**Kick-off: floating sewer inspection ball**

Drainage authorities and survey contractors want to film sewers and box culverts that still carry water, without sending anyone in. We will build a floating, self-righting inspection ball robot that drives itself and films the walls and roof above the water. Each one is built to order for a single customer, about 20 a year.

What it has to do:
- Go down a 600 mm manhole. One person carries it and lowers it in a net, so 12 kg at most.
- Float free in 200 mm of water, and come upright from any position.
- Make 0.5 m/s in still water and turn on the spot. There is no tether.
- Aim a 4K camera module of up to 30 g at least 100° to each side of the bow and 70° upwards, with a level picture and its own light all round.
- Run two hours at a mean of 50 W from 11.1 V. Customers charge it with their standard 12.6 V three-cell lithium-ion charger, without opening it.
- Meet IP67. The view must stay clear when the air is colder than the water. It lives in vans at −10 to 50 °C.
- Stop every drive by one action on the outside.
- Let a broken lamp be changed on site without opening the ball.

Customers gas-test and ventilate each section first, so explosion protection is not asked for.

Aim for a build cost under €6,000, with no more than €3,000 of tooling for the whole product.

We assemble in house and have saws, a drill press and a small lathe. Our regular suppliers cover moulding, casting, machining, sheet metal, spinning, tube work, resin and nylon printing, thermoforming, rubber, circuit boards, plating and painting.

## Design

**How big a ball 12 kg can float**

The manhole allows about 500 mm. A full 500 mm ball floating at its equator displaces 2/3·π·0.25³ = 33 litres, so it would have to weigh 33 kg. I therefore make the hull a half sphere of 180 mm radius and carry the lamps out on a flat 500 mm ring. The thrusters reach 216 mm from the centre and stay inside the ring, which meets the walls first.

At 12 kg the water would reach the ring. My nominal mass is 9 kg, and I check flotation at 9.8 kg, the heavier total of the parts. The sphere is then immersed by π·156²·(540−156)/3 = 9.8 litres. Draught is about 150 mm, which leaves the ring's underside 21 mm clear.

**One stable way up**

Hull and dome have radii of 180 and 184 mm, with centres 9 mm apart. Buoyancy therefore acts near one point in any position, and a low centre of mass does the righting. I estimate it 69 mm below the hull's centre, which gives up to 9.8 × 9.81 × 0.069 = 6.6 N m.

That takes 2.5 kg of steel discs stepped into the bilge. Without them the centre of mass would lie only about 40 mm down and the moment would be 2.9 N m, less than the thrusters can apply. A flat about 86 mm across lets the ball stand on a bench.

**Pushing without tipping**

A single steered thruster under the keel would add its 58 mm to the draught and need 208 mm of water. Two fixed thrusters, 187 mm to each side, keep within the hull's depth and steer by difference. At 14 N each, one ahead and one astern, they turn the ball with 5.2 N m.

At 0.5 m/s the drag is about 0.5 × 1000 × 0.5² × 0.042 m² × 0.5 = 2.6 N. Each thruster then needs roughly 0.008 N m of the 0.08 N m it is rated for. The peak of 0.13 N m takes 9.5 A at 700 rpm per volt, and the speed controllers are set to 10 A. The reserve is for current, steering and working free.

The thrust line lies 131 mm below the hull's centre. Raising it to 64 mm would halve the tipping, but would put the ducts 248 mm out, level with the ring's edge, where walls hit them. I keep it low and limit the common thrust. 4 N trims the ball 4.5°, and the ring dips at about 5°. That is close on an estimate, so the limit is to be set afloat.

**Motors that run wet**

A sealed shaft adds friction and eventually leaks. These motors run flooded, with epoxy-coated windings, polymer bushes and stainless shafts. Apart from the bushes' running play, the only opening is a 0.25 mm slit, finer than the 0.3 mm air gap, so grit that enters can pass. The propellers are of opposite hand, so their torques cancel when both push the same way.

A stainless band clamps each duct to an aluminium lug welded on the hull. Nylon isolators keep the two metals apart.

**Lamps outside, camera inside**

Lamps under the dome would reflect in it, so eight sealed lamps stand on the ring at 45° spacing. Their faces lean 40° outwards from straight up. Housings are milled aluminium, for heat.

Several fixed cameras would multiply the video and rock with the ball. One camera on a three-axis gimbal gives a single picture and keeps it level. It turns 120° to each side and pitches 80° up and down. The same direct-drive motor, rated at 40 N mm, serves all three axes, each on two 6 × 10 mm ball bearings:
- **Yaw:** with the ball on its side I estimate 28 N mm of imbalance, after a 70 g steel counterweight.
- **Roll:** it carries about 0.11 kg, which 20 mm off the axis would need 22 N mm.
- **Pitch:** it carries 0.06 kg, or 12 N mm on the same basis.

The leads run through the hollow shafts and twist, which saves slip rings. On yaw and roll, stop lugs limit that twist when the power is off.

**Closing a 400 mm joint**

A spun flange and a formed dome are not flat enough for an O-ring. A 6 mm sponge gasket squeezed to 4 mm takes up the error. Twelve M4 screws at about 200 N each press it with 0.12 MPa, against 0.01 MPa from a metre of water. Steel sleeves set the squeeze, so it does not depend on the fitter.

The dome is polycarbonate, because acrylic cracks more readily when knocked. Between 20 °C and either end of the storage range it moves 42×10⁻⁶ × 194 × 30 = 0.24 mm against the aluminium. Its holes leave 0.5 mm round the sleeves.

A 20 g silica gel sachet keeps the inside dry. The cable glands, charging socket and relief valve sit under the ring, at or just above the waterline.

**Two packs that never meet**

Two 11.1 V, 6 Ah packs hold 133 Wh. Charged to 92%, they give 123 Wh, or 2.45 hours at 50 W if both run down evenly. Each feeds one thruster; the back pack also feeds the lamps and the meter, the front one the other electronics. With all lamps at full power a 5.2 Ah pack would last only about 1.8 hours at the back, where two hours need 5.2 × 2 / 1.8 = 5.8 Ah. The front pack could be smaller, but two alike can't be swapped by mistake. They are 46 mm tall, and the trays' floors are only 4 mm thick to keep them just clear of the thrusters' cables. Keeping them apart avoids balancing currents. One socket charges both through fuses and diodes. A latching button on the ring turns off both main transistors, and with them every drive.

**Twenty a year, little tooling**

Moulds for the ducts, arms and trays would use up the tooling budget several times over, so these are printed in PA12. That also allows hollow cable ways and compound angles. Flat rings, deck and ballast are laser-cut. Only the hull and the dome need formers. The hull is spun 5052 aluminium, which takes the welded lugs and carries the lamp driver's heat into the water. As no explosion protection is asked for, ordinary sealed fittings will do.

**Building and opening it**

Keel plate and lugs are welded on before painting. Ballast goes in, then the deck, built complete on the bench, and then the gimbal on its mast. The ring with its lamps comes up from below and is held by six sunk screws, so it stays on when the dome is off. Fittings and thrusters follow, then sachet, gasket and dome.

Each lamp is held by two screws from below, and its leads part at sealed plugs under the ring. In-line plugs in the thruster cables let the deck lift out.

**Check against the brief**

- Manhole: met, 500 mm.
- Mass: met by estimate, 9 to 9.8 kg; to be weighed.
- Water depth: met by calculation, about 150 mm.
- Righting from any position: to be tested, also in 200 mm of water, where a ball on its side grounds its ring.
- Speed and turning: to be tested; 4 N should give about 0.6 m/s. Radio range without a tether: to be tested.
- Camera: met for 120° and 80°; the level picture is to be tested with the 30 g module.
- All-round light: to be tested.
- Two hours: not shown. With all lamps at full power the back pack lasts about 1.8 × 6 / 5.2 = 2.1 hours, too little in hand for worn or cold cells; to be tested, and the packs enlarged to suit.
- Outside stop, lamp change: met; one button cuts every drive, and all that holds a lamp is under the ring.
- Charger: met if it gives 12.6 V unprompted. One that first senses a battery won't start behind the diodes, so customers must be asked which type they have, and the charging circuit changed if it is that one.
- IP67, misting and storage: to be tested. The sachet should last about 50 days and is renewed by then, and whenever the dome comes off.
- Build cost and tooling: not costed; quotes are needed before release, against €6,000 and €3,000. Printed nylon, laser-cut flat parts and one gimbal motor for three axes serve it.

Weak spots still open:
- Both thrusters at their peak tip the ball with 6.0 N m against 6.6 N m of righting, or 6.1 N m at 9 kg, so the thrust limit matters and the controllers' 10 A must come down. 6 A would tip it with 3.8 N m.
- Rags can stall a propeller; the controller then cuts out. How a stranded ball is recovered has to be agreed with the customer.
- The camera's corner passes the small trim weight by only about 1 mm at one extreme.
- That weight shifts the yaw balance by only about 0.1 N mm, so it and its seat should come off the lid.

design.py (build123d, millimetres) builds the pieces and their assembly, and ends with product, the parts list, where each made piece names the folder of its shop programs. Its other words: bodies: what moves as one, the first standing still; joins: how the copies of a body hold; joints: a tree, each at 0 in the pose drawn; cables: drawn only; order: each copy with the way it comes from, and how far; show: about six seconds of the product at work; yearly: how many are made in a year; spec: the ratings, loads, sizes and flows of such a product; drives: what moves each axis; tools: tool points with their payload; balances: it walks, flies, swims or balances. Part 1 of 4:

FILE: design.py
"""Floating, self-righting sewer inspection ball: a spun hull under a clear dome, eight lamps on a
slotted ring, two ducted thrusters and a camera on a three-axis gimbal. The bow is toward -x."""
import math

from build123d import *


# ---------------------------------------------------------------- screws
PITCH = {2: 0.4, 3: 0.5, 4: 0.7, 5: 0.8, 6: 1, 12: 1.5}
CLEAR = {2: 2.4, 3: 3.4, 4: 4.5, 5: 5.5, 6: 6.6}
CAP_HEAD = {2: (3.8, 1.5), 3: (5.5, 2.5), 4: (7, 3), 5: (8.5, 4)}  # ISO 4762: across, key
BUTTON_HEAD = {3: (5.7, 1.65, 2), 4: (7.6, 2.2, 2.5), 5: (9.5, 2.75, 3)}  # ISO 7380: across, high, key
SUNK_D = 6.72  # ISO 10642 M3: across the head
PAN_SEAT_D = 4.4  # counterbore for an M2 pan head
TAPPING_D, TAPPING_PILOT = 2.2, 1.7
INSERT_D, INSERT_L = 4, 4  # M3 heat-set insert
EDGE = 0.3  # lead-in on turned seats and bores

# ---------------------------------------------------------------- hull, dome and flange
HULL_R, HULL_T, HULL_CENTRE = 180, 3, 174  # a half sphere with a flat to stand on
HULL_FLAT_FILLET, HULL_NECK_FILLET = 20, 4
RING_D, RING_T, RING_TOP = 500, 4, 175
FLANGE_D, FLANGE_BORE = 402, 373
FLANGE_CIRCLE, FLANGE_SCREWS, FLANGE_PHASE = 388, 12, 5
GASKET_T, GASKET_SQUEEZED, GASKET_BORE = 6, 4, 369  # closed-cell EPDM sponge, which the twelve screws close with 200 N each
CUSHION_T, CLAMP_T = 1, 5
LIMITER_D, LIMITER_SEAT, LIMITER_HOLE = 6, 6.1, 7  # sleeves, bonded in the hull's flange, that pilot gasket, dome and cushion and set the gasket's squeeze
RING_SCREWS = 6  # sunk under the gasket, they keep the outer ring on while the dome is off
DOME_R, DOME_T, DOME_CENTRE, DOME_DRAFT, DOME_FOOT_FILLET = 184, 3, 183, 4, 1.5  # drafted skirt and round foot
BEAD = 3  # even beads of sealant
GASKET_Z = RING_TOP + HULL_T
DOME_Z = GASKET_Z + GASKET_SQUEEZED
CLAMP_Z = DOME_Z + DOME_T + CUSHION_T
SLOT_CIRCLE, SLOT_L, SLOT_W, SLOT_SPREAD = 445, 33, 19, 7
TOE_SLIT_R, TOE_SLIT = 241.5, (6, 44)  # under each lamp's toe
SADDLE_PITCH, SADDLE_SPREAD = 25, 14
SWITCH_BEARING, SWITCH_SEAT = 135, 1.2  # the stop switch stands on the ring, guarded by two lamps
PORT_HOLE = 12.3  # M12 x 1.5 fittings, sheltered under the ring
PORTS = {"starboard": (90, 7), "vent": (184, 5), "switch": (110, 7), "charge": (229, 5), "port": (270, 7), "lamps": (320, 7)}  # bearing and dip
PORT_WASHER_T, PORT_SEAT, PORT_THREAD_L, PORT_NUT_T, PORT_NUT_SAG = 1.5, 1.05, 9, 2.8, 0.16
GLAND_AF, GLAND_H, SWITCH_D, SWITCH_DEEP, SOCKET_DEEP = 14, 19, 10, 22, 14
KEEL_D, KEEL_T, KEEL_CIRCLE = 80, 8, 50
BALLAST_D, BALLAST_T, BALLAST_CAP_D, BALLAST_CAP_T = 132, 5, 172, 8  # stepped to fill the bilge
POST_PLACES, POST_H, DECK_STUD = [(18, 51), (-33, 40)], 30, 7  # deck standoffs, where a key reaches their screws past all that the deck carries
BALLAST_Z = HULL_T + KEEL_T
POST_Z = BALLAST_Z + 2 * BALLAST_T + BALLAST_CAP_T

# ---------------------------------------------------------------- lamps
LAMPS, LAMP_BACK_R, LAMP_DEEP, LAMP_W, LAMP_TOE, LAMP_SLOPE = 8, 208, 35, 40, 2.5, 40
BEZEL_T, BEZEL_R, BEZEL_SCREWS, BEZEL_OPENING_R, BEZEL_THREAD = 1.5, 2, 33, 1.5, 5.5
REBATE_W, REBATE_R, REBATE_DEEP = 33, 7.5, 3.1  # the window's seat
WINDOW_T, WINDOW_PLAY, LAMP_GASKET_T = 1.5, 0.3, 2
POCKET_W, POCKET_R, POCKET_DEEP = 28, 4, 6
WELL_AT, WELL_L, WELL_W, WELL_R, WELL_DEEP = (-1, 9), 12, 9, 3, 13  # room under the board for the four cores of the two leads
LED_BOARD_W, LED_BOARD_R, BOARD_T = 27, 3.5, 1.6
LED_BOARD_SCREWS, LED_BOARD_THREAD = [(-10, -10.5), (-10, 10.5), (8, 10.5)], 4.2
LEAD_D, LEAD_BEND, LEAD_PITCH, LEAD_DEEP = 3.2, 11, 5.5, 9.5  # 2 x 0.25 mm2; they slide in their sleeves, so the board is soldered outside the lamp
SLEEVE_D, SLEEVE_COLLAR, SLEEVE_OUT = 4.5, 5.4, 7
SLEEVE_IN, SLEEVE_BARB, SLEEVE_SQUEEZE = LAMP_W / 2 - WELL_AT[1] - WELL_W / 2, 1.5, 0.15  # a fifth of its wall is squeezed between lead and hole
LAMP_FEET, LAMP_FOOT_THREAD = [(4, -9), (4, 9)], 7
SIDE_SCREW_AT, SIDE_THREAD = 3.5, 5
LAMP_PLUG_D, LAMP_PLUG_L, LAMP_PLUG_BOOT, TEE_BRANCH, FED_LAMP = 10, 76, 8, 10, 7  # a sealed pair under each lamp; either half passes a slot
LAMP_PLUG_BODY, LAMP_PLUG_NECK = 57, 7  # its shoulders lie between two saddles, so a pull on the leads can't part it
SADDLE_W, SADDLE_WALL, SADDLE_EAR, SADDLE_NOTCH = 7, 1.6, 2.4, 8.4

# ---------------------------------------------------------------- thrusters (z aft, y toward the hull's centre)
THRUSTER_OUT, THRUSTER_DIP = 228, 35  # the starboard thruster mirrors the port one
BAND_D, BAND_T, BAND_L, BAND_BEND_R, TAB_TOP = 58, 1, 58, 1, 40
TAB_SCREW_Y, TAB_PITCH = 35.5, 14
LUG_T, LUG_FOOT, LUG_ROOT_L, LUG_Y = 4, 62, 70, 30.5  # the last is the lug's free edge
ISOLATOR_T, ISOLATOR_COLLAR, LUG_HOLE = 0.8, 5, 5.3  # nylon parts the stainless band and its screws from the aluminium lug
TAB_GAP = LUG_T + 2 * ISOLATOR_T
KEY_L, KEY_TOP = 5, 32.5  # holds the duct in its band
DUCT_PLAY, DUCT_MOUTH, DUCT_EXIT_D, DUCT_TAPER_Z, DUCT_BORE, DUCT_INLET_D = 0.3, 25, 51, 5, 48, 53
LINER_T, LINER_SQUEEZED, LINER_W, LINER_Z = 2, 1.4, 19, -22.5  # foam tape, which takes up the tolerances of band and duct
LINER_SEAT_D = BAND_D - 2 * (BAND_T + LINER_SQUEEZED)
STRUTS, STRUT_T, STRUT_L = 4, 2, 8
POD_D, POD_BORE, POD_SEAT_Z, POD_RIM = 23, 9, -22, 1.5
NOSE_L, NOSE_SEAT, NOSE_PILOT, NOSE_RELIEF = 7.5, 1.5, 0.5, 0.8
POD_SCREW_R, POD_LEAD_R, POD_LEAD_HOLE = 7.5, 7.3, 3.5
THRUSTER_CABLE_D, THRUSTER_CABLE_BEND, NOSE_CABLE_HOLE, WINDING_LEAD_D = 4.8, 15, 5.2, 1  # 3 x 0.75 mm2 in a PUR sheath
BOOT_W, BOOT_ANGLE, BOOT_L, BOOT_GRIP, BOOT_PLAY = 6, 50, 6.8, 3.5, 0.4  # potting round the splices and the end of the sheath
T_BASE_D, T_BASE_T, T_SHOULDER_D, T_SHOULDER_L, T_TUBE_D, T_BASE_L = 20.9, 4, 10, 2, 8, 19.5  # the slit round the base, the motor's only opening, is finer than its air gap
T_STATOR_D, T_STATOR_L, T_MAGNET_D, T_MAGNET_L, AIR_GAP, END_TURNS = 18, 12, 21.4, 13, 0.3, 1.2
BUSH_D, BUSH_L, BUSH_FLANGE_D, BUSH_FLANGE_T, BUSH_PRESS, T_END_PLAY = 4.5, 5, 7.5, 0.75, 0.04, 0.15  # 3 x 4.5 x 5 flanged bushes, shut in between collar and thrust washer
BUSH_PLAY, THRUST_WASHER_D, THRUST_WASHER_T = 0.06, 6, 0.5  # the play that is left once the bush is pressed in
T_SHAFT_D, T_SHAFT_L, T_SHAFT_Z, COLLAR_D, COLLAR_L, PRESS = 3, 36, -28.5, 7, 5, 0.02
T_BELL_SKIRT_Z, T_BELL_FLOOR_Z, T_BELL_STEP_D, T_MAGNET_Z = -19.7, -1.1, 19, -16.5
HUB_SCREW_L, HUB_SCREW_ANGLE, HUB_COUNTERDRILL = 4, 45, 5  # the set screw that locks the pressed shaft in the bell
PROP_Z, PROP_HUB_L, PROP_D, PROP_PITCH, BLADES, PROP_SEAT = 3, 14, 46.8, 55, 4, 2
BLADE_ROWS = [(4, 9, 1.8), (9, 12, 1.8), (14, 15.5, 1.5), (19, 18, 1.2), (24, 15, 1)]  # radius, chord, thickness
SPIGOT_D, SPIGOT_TOP, STUD_RELIEF_D, STUD_RELIEF_L, STUD_TOP = 6, 15, 3, 1.5, 22.5
SPINNER_D, SPINNER_L, SPINNER_TIP_D, SPINNER_R, SPINNER_THREAD = 10, 15, 2, 32, 6.5
TOMMY_D, TOMMY_Z = 2, 11  # a pin through this hole unscrews the spinner

# ---------------------------------------------------------------- deck and what stands on it
DECK_D, DECK_T, DECK_Z = 264, 3, POST_Z + POST_H
DECK_TOP = DECK_Z + DECK_T
TRIM_T, TRIM_LIP, BILGE_HOLE, BILGE_AT = 1.5, 5, 14, (92, -66)
BATTERY, BATTERY_Y = (90, 44, 46), 83
TRAY_WALL, TRAY_FLOOR, TRAY_H, TRAY_PLAY, TRAY_SCREW_X = 2, 4, 14, 0.3, 32  # the low floor keeps the packs clear of the thrusters' cables
STRAP_W, STRAP_T = 4.8, 1.2
RADIO, RADIO_AT = (62, 52, 33), (-73, -16)  # plain case
COMPUTER, COMPUTER_AT, FINS, FIN_DEEP = (54, 52, 42), (-77, 48), 11, 6  # finned case
ESC, ESC_AT = (22, 42, 10), [(102, -23), (102, 23)]
MODULE_INSET, MODULE_THREAD = 7, 6  # two screws from below hold each bought module
MAIN_BOARD, MAIN_BOARD_X, MAIN_HOLES, BOARD_HOLE = (58, 108), 56, (46, 86), 3.2
BOARD_POST, COVER_POST, POST_STUD = 6, 30, 6
MAIN_BOARD_Z = DECK_TOP + BOARD_POST
COVER_Z = MAIN_BOARD_Z + BOARD_T + COVER_POST
COVER_W, COVER_L, COVER_T, COVER_BEND_R = 56, 102, 1, 1
COVER_LIP = 5.5  # its edge ends above the packs' leads
COVER_HOLES, BOND_HOLE = [(-18, -29), (-18, 23), (15, -5)], (-7, -29)  # three like screws on standoffs
JACK_D, JACK_L, JACK_PIN_D, JACK_PIN_L, JACK_AT, JACK_TURN = 9, 30, 5.5, 11, (44, 34), -73  # the back pack's own charging plug, 5.5 x 2.1
TIE_W, TIE_T, TIE_AT = 2.5, 1, 24  # a cable tie holds that plug down on the cover
SOCKETS = {  # on the main board
    "front battery": (-9, -49.5), "back battery": (-9, 49.5), "port power": (24, -15.4), "starboard power": (24, 15.4),
    "port signal": (24, -4.7), "starboard signal": (24, 4.7), "lamps": (-12.5, 39.5), "meter": (-22.5, 50),
    "computer": (-24, 29), "gimbal": (-24, 14), "radio": (-24, 3), "leak": (-24, -7), "switch": (-24, -17), "charge": (-25, -29)}
XT30_H, XT30_PITCH, POWER_LEAD_D, POWER_LEAD_BEND = 17, 5, 2.6, 8  # a mated XT30 pair on the board, and its 16 AWG leads
POWER_LEAD_Z = MAIN_BOARD_Z + BOARD_T + XT30_H + POWER_LEAD_BEND
BOND_PAD = (-6, -18)  # earths the cover
METER, METER_PLACE = (44, 40, 16), Pos(102, 81, 107) * Rot(0, 0, -20) * Rot(50, 0, 0) * Rot(0, 0, 35)
METER_PINHOLES, METER_PINHOLE_D = [(11.5, 17.5), (16, 17.5)], 1.5
DISPLAY, METER_LIP = (34, 30, 1), 0.8  # the glass lies behind the bezel
STAND_AT, STAND_FOOT, STAND_T, STAND_SCREWS, STAND_POST_D, METER_SCREWS = (83, 78), (36, 12, 7), 3, 24, 12, 26
DRIVER, DRIVER_BEARING, DRIVER_DIP, DRIVER_BED = (32, 24, 14), 20, 25, 2  # bedded on the hull
PLUG, PLUG_CONTACT, PLUG_RUN = (15, 8, 16), 2, [(28, 140, 130), (46, 92, 114)]  # in each thruster's cable
PROBE, PROBE_BEARING, PROBE_DIP = (10, 8, 4), 325, 55
SACHET, SACHET_R, SACHET_BEARING, SACHET_DIP = (60, 45, 12), 5, 255, 22  # keeps the dome from misting, and is renewed whenever the dome comes off
TOWER_W, TOWER_L, TOWER_TOP, RAIL_H, RAIL_T, TOWER_END_T, TOWER_WAIST = 47, 86, 136, 32, 4, 6, 20
RAIL_NOTCH, RAIL_SCREWS, TOWER_FOOT_SCREWS, TOWER_FOOT_H, TOWER_THREAD = (16, 12), (6, 26), 26, 14, 8
COLLAR_W, COLLAR_H, COLLAR_SCREWS, COLLAR_SCREW_Z, COLLAR_LEAD_HOLE = 30, 30, 22, 16, 12
MAST_W, MAST_WALL, MAST_L, MAST_PLAY, SOCKET_FLOOR = 20, 3, 100, 0.3, 2
RAIL_Z = TOWER_TOP - RAIL_H
MAST_Z = RAIL_Z + SOCKET_FLOOR
MAST_TOP = MAST_Z + MAST_L
MAST_FOOT_SCREW_Z, MAST_HEAD_SCREW_Z, MAST_KNOB_Z = 129, 191, 200

# ---------------------------------------------------------------- gimbal motor (z from the base's back face)
G_BASE_D, G_BASE_T, G_RECESS_D, G_RECESS_DEEP, G_BASE_CIRCLE, G_BASE_PHASE = 30, 6, 22, 3.2, 26, 90
G_SHOULDER_D, G_STATOR_Z, G_TUBE_D, G_TUBE_TOP, G_LIP_D, G_BEARING_Z = 13, 7.5, 12, 13.5, 8.8, 4.2
BEARING_BORE, BEARING_D, BEARING_W = 6, 10, 2.5  # MR106
G_STATOR_D, G_STATOR_L, G_MAGNET_D, G_MAGNET_L, G_MAGNET_Z = 22, 5, 26, 6, 7
G_BELL_D, G_BELL_STEP_D, G_BELL_SKIRT_Z, G_BELL_FLOOR_Z, G_LENGTH, G_BELL_CIRCLE, G_BELL_PHASE = 28, 23, 6.5, 16, 17, 14, 60
G_SHAFT_BORE, G_SHAFT_SHOULDER_D, G_SHAFT_Z, G_SPACER_D, BELL_GRIP = 4.2, 7.2, 0.7, 9.95, 3.2
G_FLANGE_D, G_FLANGE_Z, G_SPIGOT_D = 18, 14, 7  # the link's three screws clamp the bell's floor on this flange of the shaft
SNAP_WIRE, SNAP_GAP, SNAP_GROOVE_D, SNAP_GROOVE_R = 0.8, 29, 5.2, 0.5  # DIN 7993 A6
SNAP_Z = G_BEARING_Z - SNAP_WIRE / 2
BOND = 0.02  # play for retaining compound: the thin rings of an MR106 bear no press fit
G_SEAT_D, G_SHAFT_D = BEARING_D + BOND, BEARING_BORE - BOND
G_PHASE_R, G_PHASE_HOLE, SENSE_MAGNET_D = 8.5, 2, 8
HALL_D, HALL_BORE, HALL_T, HALL_SCREW_R, HALL_SCREW_ANGLES, HALL_NOTCH, HALL_HOLE = 21.4, 9, 0.8, 7.6, (220, 320), 3, 2.2

# ---------------------------------------------------------------- gimbal links (about the yaw axis; the lens looks toward -y)
YAW_POSE = 5
YAW_AHEAD = -90 - YAW_POSE  # the yaw at which the lens looks over the bow: the middle of its range
CUP_SOCKET_W, CUP_SOCKET_Z, CUP_FLARE_Z, CUP_D, CUP_FLOOR, CUP_WALL = 27, 182, 207, 56, 5, 1.6
YAW_RANGE, YAW_OVERRUN, STOP_ANGLE, STOP_PLAY = 120, 5, 24, 0.8  # lugs keep the leads from winding up without power
YAW_LUG_IN, YAW_LUG_OUT, YAW_LUG_H, ROLL_LUG_IN, ROLL_LUG_OUT, ROLL_LUG_L, ROLL_FIN = 16.5, 20.5, 3, 14.5, 17.5, 6, 8
FLUTES, FLUTE_PITCH, FLUTE_W, FLUTE_L, FLUTE_DEEP = 4, 4.5, 2, 10, 1
CUP_RIBS, CUP_RIB_W, CUP_RIB_H = 16, 1.5, 1.2
AERIAL_Y, AERIAL_Z, AERIAL_D, AERIAL_L, AERIAL_STUD, EAR_W, EAR_T = 37, 195, 9, 28, 9, 14, 4  # behind the cup, above the metal rim and under the bar's sweep
BAR_Z = MAST_TOP + CUP_FLOOR + G_LENGTH
BAR_LEFT, BAR_RIGHT, BAR_W, BAR_H, BAR_WALL, BAR_FLOOR, BAR_BOSS_D, LID_T = -68, 18, 23, 11, 2, 3, 35, 1.5
BAR_SLANT, LID_PINHOLES, LID_PINHOLE_D = (10, 7), [(0, 8), (7, 8), (14, 8)], 1.5
COUNTERWEIGHT = (24, 25, 15)  # the black block at the bar's right end offsets the head
COUNTERWEIGHT_SCREWS, COUNTERWEIGHT_THREAD = [(0, -6), (0, 6)], 6.5
LID_SCREWS, WEIGHT_AT, WEIGHT_LEAN, WEIGHT_D, WEIGHT_L = [(-65, 0), (9, -10)], (-3, -11), 50, 9, 8  # the weight stands clear of the camera's corner at full pitch
WEIGHT_SEAT_D, WEIGHT_SEAT_Z = 6, 5
CONTROLLER, CONTROLLER_X, FLAT_PLUG, SUPPLY_PLUG, SUPPLY_PLUG_AT = (36, 17, 1.4), -35, (6, 4.5, 1.8), (5, 8, 3.4), (15.5, 3.5)
CONTROLLER_PLUGS = {  # keyed, and pressed in from above before the lid goes on
    "pitch phases": (-13.5, 4.5), "pitch encoder": (-13.5, -4.5), "roll phases": (-5.5, 4.5), "roll encoder": (-5.5, -4.5), "camera": (2.5, 1), "yaw phases": (2.5, -5.5), "yaw encoder": (9.5, -5.5)}
HEAD = (-25, -2, 289)  # where the roll and pitch axes cross
PITCH_BACK, ROLL_FACE = 20.6, 27  # from there to the pitch motor's back face and to the roll motor's bell
ARM_T, ARM_H, ARM_ELBOW, PAD_T, SEAT_D, SEAT_BORE, PILOT_H, PILOT_PLAY = 5, 18, 7.5, 6, 31, 19, 0.6, 0.3
WAY_T, WAY_W, WAY_SLIT, UPRIGHT_W, UPRIGHT_T = 3, 6, 2, 22, 11  # cable ways and the post behind the camera
ANCHOR_Y, ANCHOR_L, ANCHOR_SLOT = 13, 2.5, (1.6, 4.6)  # holds the leads in the roll arm
CAP_T, CAP_CROWN_D, CAP_H = 1.2, 20, 3
CAMERA_LEFT, CAMERA_SPLIT, CAMERA_RIGHT, CAMERA_FRONT, CAMERA_BACK, CAMERA_H = -37, -28, 13.5, -22, 15, 32
CAMERA_WALL, CAMERA_FRONT_R, CAMERA_BACK_R = 1.6, 3, 8
VENTS, VENT_X, VENT_PITCH, VENT_W, VENT_L = 5, -13, 4, 1.8, 24  # in the camera's back
LENS_X, LENS_RING_D, LENS_RING_H, LENS_GLASS_D, LENS_GLASS_T, LENS_HOLE = -4, 22, 1.5, 16, 1, 10
BUMP_X, BUMP_Y, BUMP_D, BUMP_H = -20, 3, 13, 2.5  # on the camera's top
MODULE_X, MODULE_SCREWS, END_SCREW_X = (-21, -3), [(-17, -8), (-7, 2)], -24.5
WIRE_D, FINE_D, SIGNAL_D, COAX_D, WIRE_BEND = 1, 0.6, 0.45, 0.8, 3.3

LOW = (Align.CENTER, Align.CENTER, Align.MIN)
HIGH = (Align.CENTER, Align.CENTER, Align.MAX)
FLIP = Rot(180, 0, 0)


def sin(angle):
    return math.sin(math.radians(angle))


def cos(angle):
    return math.cos(math.radians(angle))


def polar(r, angle):
    return r * cos(angle), r * sin(angle)


def circle_of(d, count, phase=0):
    return [polar(d / 2, phase + k * 360 / count) for k in range(count)]


def grid_of(w, h):
    return [(x * w / 2, y * h / 2) for x in (-1, 1) for y in (-1, 1)]


def half_section(*points):
    """A closed outline of (radius, height), to be revolved about z."""
    with BuildSketch(Plane.XZ) as outline:
        Polygon(*points, align=None)
    return outline.sketch


def bush(outside, bore, length, z=0, edge=0):
    with BuildPart() as part:
        with BuildSketch(Plane.XY.offset(z)):
            Circle(outside / 2)
            Circle(bore / 2, mode=Mode.SUBTRACT)
        extrude(amount=length)
        if edge:
            chamfer(part.edges().filter_by(GeomType.CIRCLE), edge)
    return part.part


def nearest(shapes, *point):
    return shapes.sort_by_distance(point)[0]


def on_hull(bearing, dip, r=HULL_R):
    """A frame on the hull's sphere, z outward and x level."""
    return Pos(0, 0, HULL_CENTRE) * Rot(0, 0, bearing + 90) * Rot(90 + dip, 0, 0) * Pos(0, 0, r)


def facing(at, z, x):
    return Plane(origin=at, x_dir=x, z_dir=z).location


# ---------------------------------------------------------------- frames and patterns
FLANGE_HOLES = circle_of(FLANGE_CIRCLE, FLANGE_SCREWS, FLANGE_PHASE)
RING_HOLES = circle_of(FLANGE_CIRCLE, RING_SCREWS, FLANGE_PHASE + 180 / FLANGE_SCREWS)
KEEL_HOLES = circle_of(KEEL_CIRCLE, 3)
POST_HOLES = [(x, side * y) for x, y in POST_PLACES for side in (-1, 1)]
PORT_FRAMES = {name: on_hull(*place) for name, place in PORTS.items()}
SWITCH_FRAME = Rot(0, 0, SWITCH_BEARING) * Pos(SLOT_CIRCLE / 2, 0, RING_TOP)
LAMP_BEARINGS = [(k + 0.5) * 360 / LAMPS for k in range(LAMPS)]
LAMP_FRAMES = [Rot(0, 0, bearing) * Pos(LAMP_BACK_R, 0, RING_TOP) for bearing in LAMP_BEARINGS]
FACE = Pos(LAMP_DEEP, 0, LAMP_TOE) * Rot(0, LAMP_SLOPE, 0) * Pos(-LAMP_W / 2, 0, 0)  # middle of a lamp's sloping face
LEAD_FRAMES = [FACE * Pos(WELL_AT[0] + side * LEAD_PITCH / 2, LAMP_W / 2, -LEAD_DEEP) * Rot(-90, 0, 0) for side in (-1, 1)]
SIDE_SCREWS = [facing((SIDE_SCREW_AT, side * LAMP_W / 2, SIDE_SCREW_AT), (0, side, 0), (1, 0, 0)) for side in (-1, 1)]
SADDLE_TURN = 180 / LAMPS - SADDLE_SPREAD  # from a lamp's middle to each of its saddles
SADDLE_FRAMES = [Rot(0, 0, bearing + side * SADDLE_TURN) * Pos(SLOT_CIRCLE / 2, 0, RING_TOP - RING_T) * FLIP for bearing in LAMP_BEARINGS for side in (-1, 1)]
SADDLE_HOLES = [(-SADDLE_PITCH / 2, 0), (SADDLE_PITCH / 2, 0)]
LAMP_PLUG_FRAMES = [Rot(0, 0, bearing) * facing((SLOT_CIRCLE / 2 * cos(SADDLE_TURN), 0, RING_TOP - RING_T - LAMP_PLUG_D / 2), (0, 1, 0), (0, 0, -1)) for bearing in LAMP_BEARINGS]
THRUSTER_FRAMES = [Pos(0, 0, HULL_CENTRE) * facing((0, side * THRUSTER_OUT * cos(THRUSTER_DIP), -THRUSTER_OUT * sin(THRUSTER_DIP)), (1, 0, 0), (0, sin(THRUSTER_DIP), side * cos(THRUSTER_DIP))) for side in (-1, 1)]
BAND_KNEE_X = TAB_GAP / 2 + BAND_T + BAND_BEND_R
BAND_KNEE = (BAND_KNEE_X, math.sqrt((BAND_D / 2 + BAND_BEND_R) ** 2 - BAND_KNEE_X**2))  # centre of the bend at the root of a tab
TAB_HOLES = [(k - 1.5) * TAB_PITCH for k in range(4)]
SET_SCREW_SEAT = facing((COLLAR_D / 2, 0, COLLAR_L / 2), (1, 0, 0), (0, 0, 1))
HUB_SCREW_MOUTH = facing((*polar(POD_D / 2, HUB_SCREW_ANGLE), (T_BELL_FLOOR_Z + PROP_Z) / 2), (*polar(1, HUB_SCREW_ANGLE), 0), (0, 0, 1))
POD_SCREWS = circle_of(2 * POD_SCREW_R, 2, 180)
TOMMY_MOUTH = facing((0, SPINNER_D / 2, TOMMY_Z), (0, 1, 0), (1, 0, 0))
G_BASE_HOLES = circle_of(G_BASE_CIRCLE, 3, G_BASE_PHASE)
G_BELL_HOLES = circle_of(G_BELL_CIRCLE, 3, G_BELL_PHASE)
HALL_HOLES = [polar(HALL_SCREW_R, angle) for angle in HALL_SCREW_ANGLES]
GIMBAL = Rot(0, 0, YAW_POSE)
HEAD_FRAME = GIMBAL * Pos(*HEAD)
YAW_SEAT = facing((0, 0, BAR_Z), (0, 0, -1), (0, 1, 0))
ROLL_SEAT = facing((0, ROLL_FACE + G_LENGTH, 0), (0, -1, 0), (1, 0, 0))
PITCH_SEAT = facing((PITCH_BACK, 0, 0), (-1, 0, 0), (0, 0, -1))
STATOR_FRAMES = [GIMBAL * YAW_SEAT, HEAD_FRAME * ROLL_SEAT, HEAD_FRAME * PITCH_SEAT]
ROTOR_FRAMES = [YAW_SEAT, *STATOR_FRAMES[1:]]
WEIGHT_SEAT = Pos(*WEIGHT_AT, BAR_Z + BAR_H + LID_T + 2.5) * Rot(WEIGHT_LEAN, 0, 0)
COUNTERWEIGHT_SEAT = Pos(BAR_RIGHT + PILOT_PLAY + COUNTERWEIGHT[0] / 2, 0, BAR_Z + BAR_FLOOR)
CONTROLLER_FRAME = GIMBAL * Pos(CONTROLLER_X, 0, BAR_Z + BAR_FLOOR)
AERIAL_SEAT = Pos(0, AERIAL_Y, AERIAL_Z)
DRIVER_FRAME = on_hull(DRIVER_BEARING, DRIVER_DIP, HULL_R - HULL_T - DRIVER_BED) * FLIP
PROBE_FRAME = on_hull(PROBE_BEARING, PROBE_DIP, HULL_R - HULL_T - 0.12) * FLIP
SACHET_FRAME = on_hull(SACHET_BEARING, SACHET_DIP, HULL_R - HULL_T) * FLIP
TOWER_END_W = TOWER_W - 2 * RAIL_T
TOWER_END_Y = (TOWER_L - TOWER_END_T) / 2
TOWER_COLLAR_HOLES = [(side * COLLAR_SCREWS / 2, RAIL_Z - DECK_TOP + COLLAR_SCREW_Z) for side in (-1, 1)]
TOWER_FEET = grid_of(TOWER_FOOT_SCREWS, 2 * TOWER_END_Y)
TRAY_HOLES = [(x, side * BATTERY_Y) for side in (-1, 1) for x in (-TRAY_SCREW_X, TRAY_SCREW_X)]
TRAY_W = BATTERY[1] + 2 * (TRAY_PLAY + TRAY_WALL)
BOARD_HOLES = grid_of(*MAIN_HOLES) + COVER_HOLES
MAIN_POSTS = [(MAIN_BOARD_X + x, y) for x, y in BOARD_HOLES]
CORNER_POSTS, COVER_POSTS = MAIN_POSTS[:4], MAIN_POSTS[4:]
BOND_SEAT = Pos(MAIN_BOARD_X + BOND_HOLE[0], BOND_HOLE[1], COVER_Z)
JACK_FRAME = facing((*JACK_AT, COVER_Z + COVER_T + JACK_D / 2), (*polar(1, JACK_TURN), 0), (0, 0, 1))
TIE_SEAT = Pos(JACK_AT[0] - MAIN_BOARD_X, JACK_AT[1]) * Rot(0, 0, JACK_TURN) * Pos(TIE_AT, 0)  # on the cover
STAND_FEET = [polar(side * STAND_SCREWS / 2, 135) for side in (-1, 1)]
STAND_HOLES = [(STAND_AT[0] + x, STAND_AT[1] + y) for x, y in STAND_FEET]
METER_HOLES = [(-METER_SCREWS / 2, 8), (METER_SCREWS / 2, 8)]


def module_holes(size, at=(0, 0)):
    return [(at[0] + side * (size[0] / 2 - MODULE_INSET), at[1] - side * (size[1] / 2 - MODULE_INSET)) for side in (-1, 1)]


MODULE_HOLES = module_holes(RADIO, RADIO_AT) + module_holes(COMPUTER, COMPUTER_AT) + module_holes(ESC, ESC_AT[0]) + module_holes(ESC, ESC_AT[1])


# ================================================================ hull, dome and flange
def hull_section():
    with BuildSketch() as section:
        with Locations((0, HULL_CENTRE)):
            Circle(HULL_R)
        Rectangle(FLANGE_D, RING_TOP, align=Align.MIN, mode=Mode.INTERSECT)
        with Locations((0, RING_TOP)):
            Rectangle(FLANGE_D / 2, HULL_T, align=Align.MIN)
        with BuildSketch(mode=Mode.SUBTRACT):
            with Locations((0, HULL_CENTRE)):
                Circle(HULL_R - HULL_T)
            with Locations((0, HULL_T)):
                Rectangle(FLANGE_D, HULL_R, align=Align.MIN, mode=Mode.INTERSECT)
        flat = math.sqrt(HULL_R**2 - HULL_CENTRE**2)
        fillet(nearest(section.vertices(), flat, HULL_T, 0), HULL_FLAT_FILLET)
        fillet(nearest(section.vertices(), flat, 0, 0), HULL_FLAT_FILLET + HULL_T)
        fillet(nearest(section.vertices(), HULL_R, RING_TOP, 0), HULL_NECK_FILLET)
        fillet(nearest(section.vertices(), HULL_R - HULL_T, GASKET_Z, 0), HULL_NECK_FILLET + HULL_T)
    return section.sketch


def make_hull():
    with BuildPart() as hull:
        revolve(Plane.XZ * hull_section(), Axis.Z)
        with Locations(*[(x, y, RING_TOP) for x, y in FLANGE_HOLES]):
            Cylinder(LIMITER_SEAT / 2, HULL_T, align=LOW, mode=Mode.SUBTRACT)
        with Locations(*[(x, y, GASKET_Z) for x, y in RING_HOLES]):
            CounterSinkHole(CLEAR[3] / 2, SUNK_D / 2, HULL_T + 1, 90)
        with Locations(*PORT_FRAMES.values()):
            Cylinder(PORT_HOLE / 2, 4 * HULL_T, mode=Mode.SUBTRACT)
    return hull.part


def make_keel_plate():
    with BuildPart() as plate:
        Cylinder(KEEL_D / 2, KEEL_T, align=LOW)
        with Locations(*KEEL_HOLES):
            Hole(5 / 2)
    return plate.part


def make_thruster_lug():
    """Welded to the hull; the tabs of a thruster's band close on it. x runs fore and aft."""
    root = THRUSTER_OUT - math.sqrt(HULL_R**2 - (LUG_ROOT_L / 2) ** 2)
    with BuildPart() as lug:
        with BuildSketch() as outline:
            Polygon((-LUG_FOOT / 2, LUG_Y), (LUG_FOOT / 2, LUG_Y), (LUG_ROOT_L / 2, root), (-LUG_ROOT_L / 2, root), align=None)
            fillet(outline.vertices().group_by(Axis.Y)[0], 3)
            with Locations((0, THRUSTER_OUT)):
                Circle(HULL_R, mode=Mode.SUBTRACT)
            with Locations((0, KEY_TOP + 0.5)):
                Rectangle(KEY_L + 0.5, 10, align=(Align.CENTER, Align.MAX), mode=Mode.SUBTRACT)
            with Locations(*[(x, TAB_SCREW_Y) for x in TAB_HOLES]):
                Circle(LUG_HOLE / 2, mode=Mode.SUBTRACT)
        extrude(amount=LUG_T)
    return lug.part


def make_lug_isolator():
    """Lies on one face of a lug, with a collar in each of its holes."""
    with BuildPart() as isolator:
        with BuildSketch(), Locations((0, LUG_Y)):
            RectangleRounded(BAND_L + 2, TAB_TOP + 1 - LUG_Y, 2, align=(Align.CENTER, Align.MIN))
        extrude(amount=-ISOLATOR_T)
        with Locations(*[(x, TAB_SCREW_Y) for x in TAB_HOLES]):
            Cylinder(ISOLATOR_COLLAR / 2, LUG_T / 2 - 0.2, align=LOW)
            Hole(CLEAR[3] / 2)
    return isolator.part


def make_outer_ring():
    with BuildPart() as ring:
        with BuildSketch():
            Circle(RING_D / 2)
            Circle(FLANGE_BORE / 2, mode=Mode.SUBTRACT)
            for side in (-1, 1):
                with PolarLocations(SLOT_CIRCLE / 2, LAMPS, side * SLOT_SPREAD):
                    SlotOverall(SLOT_L, SLOT_W, rotation=90, mode=Mode.SUBTRACT)
                with PolarLocations(SLOT_CIRCLE / 2, LAMPS, side * SADDLE_SPREAD), Locations(*SADDLE_HOLES):
                    Circle(3 / 2, mode=Mode.SUBTRACT)
            with PolarLocations(TOE_SLIT_R, LAMPS, LAMP_BEARINGS[0]):
                RectangleRounded(*TOE_SLIT, 2.5, mode=Mode.SUBTRACT)
            with Locations(polar(SLOT_CIRCLE / 2, SWITCH_BEARING)):
                Circle(PORT_HOLE / 2, mode=Mode.SUBTRACT)
            with Locations(*RING_HOLES):
                Circle(3 / 2, mode=Mode.SUBTRACT)
            with Locations(*FLANGE_HOLES):
                Circle(CLEAR[4] / 2, mode=Mode.SUBTRACT)
            with PolarLocations(LAMP_BACK_R, LAMPS, LAMP_BEARINGS[0]), Locations(*LAMP_FEET):
                Circle(CLEAR[3] / 2, mode=Mode.SUBTRACT)
        extrude(amount=RING_T)
    return ring.part


def flange_ring(bore, thickness, hole):
    with BuildPart() as ring:
        with BuildSketch():
            Circle(FLANGE_D / 2)
            Circle(bore / 2, mode=Mode.SUBTRACT)
            with Locations(*FLANGE_HOLES):
                Circle(hole / 2, mode=Mode.SUBTRACT)
        extrude(amount=thickness)
    return ring.part


def make_hull_gasket():
    return flange_ring(GASKET_BORE, GASKET_T, LIMITER_HOLE)


def make_dome_cushion():
    return flange_ring(FLANGE_BORE, CUSHION_T, LIMITER_HOLE)


def make_clamp_ring():
    return flange_ring(FLANGE_BORE, CLAMP_T, 4)


def dome_side(r, z, foot):
    """All that lies under one face of the dome: a sphere of radius r that runs out in a drafted skirt to a flange at z."""
    centre = DOME_CENTRE - DOME_Z
    skirt = (r * cos(DOME_DRAFT), centre + r * sin(DOME_DRAFT))
    corner = (skirt[0] + (skirt[1] - z) * sin(DOME_DRAFT) / cos(DOME_DRAFT), z)
    with BuildSketch() as side:
        with BuildLine():
            Polyline((0, centre + r), (0, -DOME_T), (FLANGE_D / 2, -DOME_T), (FLANGE_D / 2, z), corner, skirt)
            RadiusArc(skirt, (0, centre + r), -r)
        make_face()
        fillet(nearest(side.vertices(), *corner, 0), foot)
    return side.sketch


def make_dome():
    with BuildPart() as dome:
        with BuildSketch(Plane.XZ):
            add(dome_side(DOME_R, DOME_T, DOME_FOOT_FILLET))
            add(dome_side(DOME_R - DOME_T, 0, DOME_FOOT_FILLET + DOME_T), mode=Mode.SUBTRACT)
        revolve(axis=Axis.Z)
        with Locations(*FLANGE_HOLES):
            Cylinder(LIMITER_HOLE / 2, DOME_T, align=LOW, mode=Mode.SUBTRACT)
    return dome.part


def make_dome_bead():
    """Amber sealant between the dome's foot and the clamp ring."""
    with BuildPart() as bead:
        with BuildSketch(Plane.XZ):
            low, top = DOME_T + CUSHION_T, DOME_T + CUSHION_T + CLAMP_T
            Polygon((DOME_R - 2, low), (FLANGE_BORE / 2, low), (FLANGE_BORE / 2, top), (FLANGE_BORE / 2 + 1, top), (DOME_R - 2, top + BEAD), align=None)
            add(dome_side(DOME_R, DOME_T, DOME_FOOT_FILLET), mode=Mode.SUBTRACT)
        revolve(axis=Axis.Z)
    return bead.part


def make_flange_bead():
    """White sealant between the hull's flange and the outer ring."""
    with BuildPart() as bead:
        revolve(half_section((FLANGE_D / 2, 0), (FLANGE_D / 2 + BEAD + 1, 0), (FLANGE_D / 2 + BEAD, 1), (FLANGE_D / 2, HULL_T - 0.5)), Axis.Z)
    return bead.part


def ballast(d, thickness, post_hole=None):
    with BuildPart() as plate:
        Cylinder(d / 2, thickness, align=LOW)
        with Locations(*KEEL_HOLES):
            Hole(6 / 2)
        if post_hole:
            with Locations(*POST_HOLES):
                Hole(post_hole / 2)
    return plate.part


def make_ballast_plate():
    return ballast(BALLAST_D, BALLAST_T)


def make_ballast_cap():
    return ballast(BALLAST_CAP_D, BALLAST_CAP_T, 5)


# ================================================================ lamps
def make_lamp_housing():
    top = (FACE * Pos(-LAMP_W / 2, 0, 0)).position
    with BuildPart() as housing:
        with BuildSketch(Plane.XZ):
            Polygon((0, 0), (LAMP_DEEP, 0), (LAMP_DEEP, LAMP_TOE), (top.X, top.Z), (0, top.Z - top.X * cos(LAMP_SLOPE) / sin(LAMP_SLOPE)), align=None)
        extrude(amount=LAMP_W / 2, both=True)
        for w, r, deep in ((REBATE_W, REBATE_R, REBATE_DEEP), (POCKET_W, POCKET_R, POCKET_DEEP)):
            with BuildSketch(Plane(FACE)):
                RectangleRounded(w, w, r)
            extrude(amount=-deep, mode=Mode.SUBTRACT)
        with BuildSketch(Plane(FACE)), Locations(WELL_AT):
            RectangleRounded(WELL_L, WELL_W, WELL_R)
        extrude(amount=-WELL_DEEP, mode=Mode.SUBTRACT)
        with Locations(*[FACE * Pos(x, y) for x, y in grid_of(BEZEL_SCREWS, BEZEL_SCREWS)]):
            Cylinder(3 / 2, BEZEL_THREAD + 1.5, align=HIGH, mode=Mode.SUBTRACT)
        with Locations(*[FACE * Pos(x, y, -POCKET_DEEP) for x, y in LED_BOARD_SCREWS]):
            Cylinder(2 / 2, LED_BOARD_THREAD + 0.8, align=HIGH, mode=Mode.SUBTRACT)
        with Locations(*LEAD_FRAMES):
            Cylinder(SLEEVE_D / 2, LAMP_W / 2 - WELL_AT[1], align=HIGH, mode=Mode.SUBTRACT)
        with Locations(*LAMP_FEET):
            Cylinder(3 / 2, LAMP_FOOT_THREAD + 1, align=LOW, mode=Mode.SUBTRACT)
        with Locations(*SIDE_SCREWS):
            Cylinder(3 / 2, SIDE_THREAD + 1, align=HIGH, mode=Mode.SUBTRACT)
    return housing.part


def make_lamp_bezel():
    with BuildPart() as bezel:
        with BuildSketch():
            RectangleRounded(LAMP_W, LAMP_W, BEZEL_R)
            RectangleRounded(POCKET_W, POCKET_W, BEZEL_OPENING_R, mode=Mode.SUBTRACT)
            with GridLocations(BEZEL_SCREWS, BEZEL_SCREWS, 2, 2):
                Circle(CLEAR[3] / 2, mode=Mode.SUBTRACT)
        extrude(amount=BEZEL_T)
    return bezel.part


def make_lamp_window():
    with BuildPart() as window:
        with BuildSketch():
            RectangleRounded(REBATE_W - 2 * WINDOW_PLAY, REBATE_W - 2 * WINDOW_PLAY, REBATE_R - WINDOW_PLAY)
        extrude(amount=WINDOW_T)
    return window.part


def make_lamp_gasket():
    with BuildPart() as gasket:
        with BuildSketch():
            RectangleRounded(REBATE_W - 2 * WINDOW_PLAY, REBATE_W - 2 * WINDOW_PLAY, REBATE_R - WINDOW_PLAY)
            RectangleRounded(POCKET_W, POCKET_W, POCKET_R + 1.5, mode=Mode.SUBTRACT)
        extrude(amount=LAMP_GASKET_T)
    return gasket.part


def make_led_board():
    with BuildPart() as board:
        with BuildSketch():
            RectangleRounded(LED_BOARD_W, LED_BOARD_W, LED_BOARD_R)
            with Locations(*LED_BOARD_SCREWS):
                Circle(HALL_HOLE / 2, mode=Mode.SUBTRACT)
        extrude(amount=BOARD_T)
    return board.part


def make_lead_sleeve():
    with BuildPart() as sleeve:
        r, tip = SLEEVE_D / 2 + SLEEVE_SQUEEZE, -SLEEVE_IN - SLEEVE_BARB
        revolve(half_section((LEAD_D / 2, tip), (r - 0.3, tip), (SLEEVE_COLLAR / 2, -SLEEVE_IN), (r, -SLEEVE_IN), (r, 0), (SLEEVE_COLLAR / 2, 0), (SLEEVE_D / 2, SLEEVE_OUT), (LEAD_D / 2, SLEEVE_OUT)), Axis.Z)
    return sleeve.part


def make_lamp_plug():
    """A mated pair along z, moulded on the leads of two neighbouring lamps."""
    with BuildPart() as plug:
        with BuildSketch():
            RectangleRounded(LAMP_PLUG_D, LAMP_PLUG_D, 2)
        extrude(amount=LAMP_PLUG_BODY / 2, both=True)
        add(bush(2 * LAMP_PLUG_D, LAMP_PLUG_D - 1, 0.5, LAMP_PLUG_L / 8), mode=Mode.SUBTRACT)  # the seam
        Cylinder(LAMP_PLUG_NECK / 2, LAMP_PLUG_L)
        with Locations(*[turn * Pos(0, 0, LAMP_PLUG_L / 2) for turn in (Pos(), FLIP)]):
            Cylinder(LEAD_D / 2, LAMP_PLUG_BOOT, align=HIGH, mode=Mode.SUBTRACT)
    return plug.part


def make_lamp_tee():
    """The pair at which the driver feeds the ring main."""
    with BuildPart() as tee:
        add(make_lamp_plug())
        with Locations(facing((TEE_BRANCH, 0, 0), (1, 0, 0), (0, 0, 1))):
            Cylinder(LEAD_D, TEE_BRANCH, align=HIGH)
            Cylinder(LEAD_D / 2, LAMP_PLUG_BOOT, align=HIGH, mode=Mode.SUBTRACT)
    return tee.part


def make_plug_saddle():
    """Bridges one neck of a lamp's plug, and holds it against the ring's underside, which is z = 0."""
    deep = (LAMP_PLUG_D + LAMP_PLUG_NECK) / 2
    with BuildPart() as saddle:
        with BuildSketch(Plane.XZ) as bridge:
            Rectangle(SADDLE_NOTCH + 2 * SADDLE_WALL, deep + SADDLE_WALL, align=(Align.CENTER, Align.MIN))
            fillet(bridge.vertices().group_by(Axis.Y)[-1], 3 + SADDLE_WALL)
        extrude(amount=SADDLE_W / 2, both=True)
        with BuildSketch():
            SlotCenterToCenter(SADDLE_PITCH, SADDLE_W)
            with Locations(*SADDLE_HOLES):
                Circle(CLEAR[3] / 2, mode=Mode.SUBTRACT)
        extrude(amount=SADDLE_EAR)
        with BuildSketch(Plane.XZ):
            RectangleRounded(SADDLE_NOTCH, 2 * deep, 3)
        extrude(amount=SADDLE_W, both=True, mode=Mode.SUBTRACT)
    return saddle.part


# ================================================================ thrusters
def make_thruster_band():
    """A rolled clamp with two tabs."""
    r, knee = BAND_D / 2, BAND_BEND_R
    x, y = BAND_KNEE
    with BuildPart() as band:
        with BuildSketch():
            with BuildLine():
                for face, tab in ((r, x - knee), (r - BAND_T, TAB_GAP / 2)):
                    start = (x * face / (r + knee), y * face / (r + knee))
                    ThreePointArc(start, (face, 0), (0, -face))
                    RadiusArc(start, (tab, y), x - tab)
                    Line((tab, y), (tab, TAB_TOP))
                Line((TAB_GAP / 2, TAB_TOP), (x - knee, TAB_TOP))
                Line((0, -r), (0, BAND_T - r))
            make_face()
            mirror(about=Plane.YZ)
        extrude(amount=BAND_L / 2, both=True)
        with Locations(*[(0, TAB_SCREW_Y, z) for z in TAB_HOLES]):
            Cylinder(CLEAR[3] / 2, 2 * x, rotation=(0, 90, 0), mode=Mode.SUBTRACT)
    return band.part


def boot_outline(width):
    with BuildLine() as arc:
        CenterArc((0, 0), POD_LEAD_R, 90 - BOOT_ANGLE / 2, BOOT_ANGLE)
    with BuildSketch() as outline:
        SlotArc(arc.edge(), width)
    return outline.sketch


def make_cable_boot():
    """Epoxy, cast on the motor's base: it seals the sheath's end and the three splices, and bears on the nose cone when the cable is pulled."""
    with BuildPart() as boot:
        extrude(boot_outline(BOOT_W), BOOT_L, dir=(0, 0, -1))
        with Locations((0, POD_LEAD_R)):
            Cylinder(POD_LEAD_HOLE / 2, T_BASE_T, align=LOW)
            Hole(1.2 * WINDING_LEAD_D)
        with Locations((0, POD_LEAD_R, -BOOT_L)):
            Cylinder(THRUSTER_CABLE_D / 2, BOOT_GRIP, align=LOW, mode=Mode.SUBTRACT)
    return boot.part


def make_duct():
    """The nozzle, with four struts that carry the motor's pod."""
    r, front = BAND_D / 2 - BAND_T - DUCT_PLAY / 2, -BAND_L / 2
    with BuildPart() as duct:
        with BuildSketch(Plane.XZ):
            with BuildLine():
                Polyline((DUCT_INLET_D / 2, front), (r - 0.5, front), (r, front + 0.5), (r, DUCT_TAPER_Z), (DUCT_EXIT_D / 2, DUCT_MOUTH), (DUCT_BORE / 2, DUCT_MOUTH), (DUCT_BORE / 2, 0))
                TangentArc((DUCT_BORE / 2, 0), (DUCT_INLET_D / 2, front), tangent=(0, -1))
            make_face()
        revolve(axis=Axis.Z)
        for k in range(STRUTS):
            with BuildSketch(Plane.YZ.rotated((0, 0, (k + 0.5) * 360 / STRUTS)).offset(POD_D / 2 - 1)), Locations((0, front + 0.5 + STRUT_L / 2)):
                SlotOverall(STRUT_L - 0.5, STRUT_T, rotation=90)
            extrude(amount=r - POD_D / 2)
        add(bush(BAND_D, LINER_SEAT_D, LINER_W, LINER_Z), mode=Mode.SUBTRACT)
        seat = T_BASE_D / 2 + 0.15
        revolve(half_section((POD_BORE / 2, front), (POD_D / 2, front), (POD_D / 2, POD_SEAT_Z + POD_RIM), (seat, POD_SEAT_Z + POD_RIM), (seat, POD_SEAT_Z), (POD_BORE / 2, POD_SEAT_Z)), Axis.Z)
        with Locations((0, r - 1, 0)):
            Box(LUG_T - 0.6, KEY_TOP - r + 1, KEY_L, align=(Align.CENTER, Align.MIN, Align.CENTER))
        with BuildSketch(Plane.XY.offset(front)):
            with Locations(*POD_SCREWS):
                Circle(CLEAR[2] / 2)
            add(boot_outline(BOOT_W + BOOT_PLAY))
            with PolarLocations(POD_LEAD_R / 2, 2, 90 - BOOT_ANGLE / 2, 2 * BOOT_ANGLE):
                Rectangle(POD_LEAD_R, BOOT_W + BOOT_PLAY)
        extrude(amount=POD_SEAT_Z - front, mode=Mode.SUBTRACT)
    return duct.part


def make_duct_liner():
    return bush(LINER_SEAT_D + 2 * LINER_T, LINER_SEAT_D, LINER_W)


def make_nose_cone():
    with BuildPart() as nose:
        with BuildSketch(Plane.XZ):
            Ellipse(POD_D / 2, NOSE_L)
            Rectangle(POD_D, POD_D, align=(Align.MIN, Align.MAX), mode=Mode.INTERSECT)
        revolve(axis=Axis.Z)
        Cylinder((POD_BORE - PILOT_PLAY) / 2, NOSE_PILOT, align=LOW)
        Cylinder(T_SHAFT_D / 2 + 1, 2 * NOSE_RELIEF, mode=Mode.SUBTRACT)
        with Locations(*POD_SCREWS):
            Hole(CLEAR[2] / 2)
        with Locations(*[(x, y, -NOSE_SEAT) for x, y in POD_SCREWS]):
            Cylinder(PAN_SEAT_D / 2, NOSE_L, align=HIGH, mode=Mode.SUBTRACT)
        with Locations((0, POD_LEAD_R)):
            Hole(NOSE_CABLE_HOLE / 2)
    return nose.part

T_BASE_OUTLINE = [(BUSH_D / 2 + EDGE, 0), (T_BASE_D / 2 - EDGE, 0), (T_BASE_D / 2, EDGE), (T_BASE_D / 2, T_BASE_T), (T_SHOULDER_D / 2, T_BASE_T),
                  (T_SHOULDER_D / 2, T_BASE_T + T_SHOULDER_L), (T_TUBE_D / 2, T_BASE_T + T_SHOULDER_L), (T_TUBE_D / 2, T_BASE_L - EDGE), (T_TUBE_D / 2 - EDGE, T_BASE_L),
                  (BUSH_D / 2 + EDGE, T_BASE_L), (BUSH_D / 2, T_BASE_L - EDGE), (BUSH_D / 2, EDGE)]


def make_thruster_base():
    with BuildPart() as base:
        revolve(half_section(*T_BASE_OUTLINE), Axis.Z)
        with Locations(*POD_SCREWS):
            Hole(2 / 2)
        with Locations((0, POD_LEAD_R)):
            Hole(POD_LEAD_HOLE / 2)
    return base.part


T_SHAFT_SEAT = T_SHAFT_Z + T_SHAFT_L + 1  # floor of the hole that the shaft is pressed into
T_MAGNET_TOP = T_MAGNET_Z + T_MAGNET_L


def make_thruster_bell():
    """The rotor's can, with the spigot for the propeller and an M4 stud for the spinner."""
    hole = (T_SHAFT_D - PRESS) / 2
    with BuildPart() as bell:
        revolve(half_section((T_MAGNET_D / 2, T_BELL_SKIRT_Z), (POD_D / 2, T_BELL_SKIRT_Z), (POD_D / 2, PROP_Z), (SPIGOT_D / 2, PROP_Z), (SPIGOT_D / 2, SPIGOT_TOP - EDGE),
                             (SPIGOT_D / 2 - EDGE, SPIGOT_TOP), (STUD_RELIEF_D / 2, SPIGOT_TOP), (STUD_RELIEF_D / 2, SPIGOT_TOP + STUD_RELIEF_L), (4 / 2, SPIGOT_TOP + STUD_RELIEF_L),
                             (4 / 2, STUD_TOP - 0.5), (4 / 2 - 0.5, STUD_TOP), (0, STUD_TOP), (0, T_SHAFT_SEAT + 0.8), (hole, T_SHAFT_SEAT), (hole, T_BELL_FLOOR_Z + EDGE), (hole + EDGE, T_BELL_FLOOR_Z),
                             (T_BELL_STEP_D / 2, T_BELL_FLOOR_Z), (T_BELL_STEP_D / 2, T_MAGNET_TOP), (T_MAGNET_D / 2, T_MAGNET_TOP)), Axis.Z)
        with Locations(*POD_SCREWS):
            Hole(2 / 2)
        with Locations(HUB_SCREW_MOUTH):
            Cylinder(CLEAR[2] / 2, HUB_COUNTERDRILL, align=HIGH, mode=Mode.SUBTRACT)
            Cylinder(2 / 2, POD_D / 2, align=HIGH, mode=Mode.SUBTRACT)
    return bell.part


def propeller(hand):
    """Four blades of even pitch on a tapering hub; hand is 1 or -1."""
    middle = PROP_HUB_L / 2 - 1
    with BuildPart() as blade:
        for r, chord, thick in BLADE_ROWS:
            with BuildSketch(Plane.YZ.offset(r)), Locations((0, middle)):
                SlotOverall(chord, thick, rotation=hand * math.degrees(math.atan2(PROP_PITCH, 2 * math.pi * max(r, 8))))
        loft()
        Cylinder(PROP_D / 2, PROP_HUB_L, align=LOW, mode=Mode.INTERSECT)
    with BuildPart() as prop:
        revolve(half_section((0, 0), (POD_D / 2, 0), (POD_D / 2, 1), (SPINNER_D / 2, PROP_HUB_L), (0, PROP_HUB_L)), Axis.Z)
        with PolarLocations(0, BLADES, 180 / BLADES):
            add(blade.part)
        Hole(CLEAR[4] / 2)
        Cylinder((SPIGOT_D + 0.2) / 2, SPIGOT_TOP - PROP_Z + 0.5, align=LOW, mode=Mode.SUBTRACT)
        with Locations(*POD_SCREWS):
            Hole(CLEAR[2] / 2)
        with Locations(*[(x, y, PROP_SEAT) for x, y in POD_SCREWS]):
            Cylinder(PAN_SEAT_D / 2, PROP_HUB_L, align=LOW, mode=Mode.SUBTRACT)
    return prop.part


def make_right_hand_propeller():
    return propeller(1)


def make_left_hand_propeller():
    return propeller(-1)


def make_spinner():
    with BuildPart() as spinner:
        with BuildSketch(Plane.XZ):
            with BuildLine():
                Polyline((SPINNER_TIP_D / 2, SPINNER_L), (0, SPINNER_L), (0, SPINNER_THREAD + 2.3), (4 / 2, SPINNER_THREAD + 1.1), (4 / 2, 0), (SPINNER_D / 2, 0))
                RadiusArc((SPINNER_D / 2, 0), (SPINNER_TIP_D / 2, SPINNER_L), -SPINNER_R)
            make_face()
        revolve(axis=Axis.Z)
        with Locations(TOMMY_MOUTH):
            Hole(TOMMY_D / 2)
    return spinner.part


def stator(d, bore, length, teeth):
    """A laminated stack from z = 0, with a coil round each tooth."""
    with BuildPart() as part:
        with BuildSketch():
            Circle(d / 2)
            Circle(bore / 2, mode=Mode.SUBTRACT)
            with PolarLocations(d / 2, teeth, 180 / teeth):
                Rectangle(2, 1, mode=Mode.SUBTRACT)
        extrude(amount=length)
        chamfer(part.edges().filter_by(GeomType.CIRCLE).group_by(SortBy.RADIUS)[0], EDGE)
        with PolarLocations(bore / 2 + 1.3, teeth), Locations((0, 0, length / 2)):
            Box((d - bore) / 2 - 2.3, 3, length + 2 * END_TURNS, align=(Align.MIN, Align.CENTER, Align.CENTER))
    return part.part


def make_thruster_stator():
    return stator(T_STATOR_D, T_TUBE_D + 0.04, T_STATOR_L, 9)


def make_thruster_magnet_ring():
    return bush(T_MAGNET_D - 0.04, T_STATOR_D + 2 * AIR_GAP, T_MAGNET_L, edge=EDGE)


def make_flanged_bush():
    """Drawn free: pressed in, its bore closes by the whole interference."""
    with BuildPart() as part:
        r, seat, end = (T_SHAFT_D + BUSH_PLAY + BUSH_PRESS) / 2, (BUSH_D + BUSH_PRESS) / 2, BUSH_FLANGE_T - BUSH_L
        revolve(half_section((r, end), (seat - 0.3, end), (seat, end + 0.5), (seat, 0), (BUSH_FLANGE_D / 2, 0), (BUSH_FLANGE_D / 2, BUSH_FLANGE_T), (r, BUSH_FLANGE_T)), Axis.Z)
    return part.part


def make_thrust_washer():
    return bush(THRUST_WASHER_D, T_SHAFT_D + 0.05, THRUST_WASHER_T)


def make_thruster_shaft():
    with BuildPart() as shaft:
        Cylinder(T_SHAFT_D / 2, T_SHAFT_L, align=LOW)
        chamfer(shaft.edges().filter_by(GeomType.CIRCLE), EDGE)
    return shaft.part


def make_shaft_collar():
    with BuildPart() as collar:
        add(bush(COLLAR_D, T_SHAFT_D, COLLAR_L))
        with Locations(SET_SCREW_SEAT):
            Cylinder(2 / 2, COLLAR_D / 2, align=HIGH, mode=Mode.SUBTRACT)
    return collar.part


def make_set_screw(length):
    with BuildPart() as part:
        Cylinder(2 / 2, length, align=HIGH)
        add(hexagon(0.9, -0.8, 0.8), mode=Mode.SUBTRACT)
    return part.part


def make_thruster_plug():
    """A mated pair in the thruster's cable, so that the deck lifts out."""
    with BuildPart() as plug:
        Box(*PLUG)
        with Locations((0, PLUG[1] / 2, 0)):
            Box(4, 3, 8)  # latch
        with Locations(Pos(0, 0, PLUG_CONTACT), FLIP * Pos(0, 0, PLUG_CONTACT)):
            Cylinder(THRUSTER_CABLE_D / 2, PLUG[2], align=LOW, mode=Mode.SUBTRACT)
    return plug.part


# ================================================================ deck
def make_deck():
    with BuildPart() as deck:
        with BuildSketch():
            Circle(DECK_D / 2)
            for holes, d in ((POST_HOLES, CLEAR[5]), (TOWER_FEET + MODULE_HOLES + STAND_HOLES, CLEAR[3]), (TRAY_HOLES + MAIN_POSTS, 3), ([BILGE_AT], BILGE_HOLE)):
                with Locations(*holes):
                    Circle(d / 2, mode=Mode.SUBTRACT)
            with GridLocations(0, 2 * BATTERY_Y, 1, 2), GridLocations(0, TRAY_W + STRAP_T + 1.8, 1, 2):
                SlotOverall(STRAP_W + 4, 3.2, mode=Mode.SUBTRACT)
        extrude(amount=DECK_T)
    return deck.part


def make_deck_trim():
    """A rubber channel round the deck's edge, which bears on the hull."""
    r = DECK_D / 2
    with BuildPart() as trim:
        revolve(half_section((r - TRIM_LIP, -TRIM_T), (r + TRIM_T, -TRIM_T), (r + TRIM_T + 1, 0), (r + TRIM_T + 1, DECK_T), (r + TRIM_T, DECK_T + TRIM_T), (r - TRIM_LIP, DECK_T + TRIM_T),
                             (r - TRIM_LIP, DECK_T), (r, DECK_T), (r, 0), (r - TRIM_LIP, 0)), Axis.Z)
    return trim.part


def make_deck_grommet():
    with BuildPart() as grommet:
        r, lip = BILGE_HOLE / 2, BILGE_HOLE / 2 + 2.5
        revolve(half_section((r - 2, -TRIM_T), (r - 0.5, -TRIM_T), (r + 0.8, 0), (r, 0), (r, DECK_T), (lip, DECK_T), (lip, DECK_T + TRIM_T), (r - 2, DECK_T + TRIM_T)), Axis.Z)
    return grommet.part
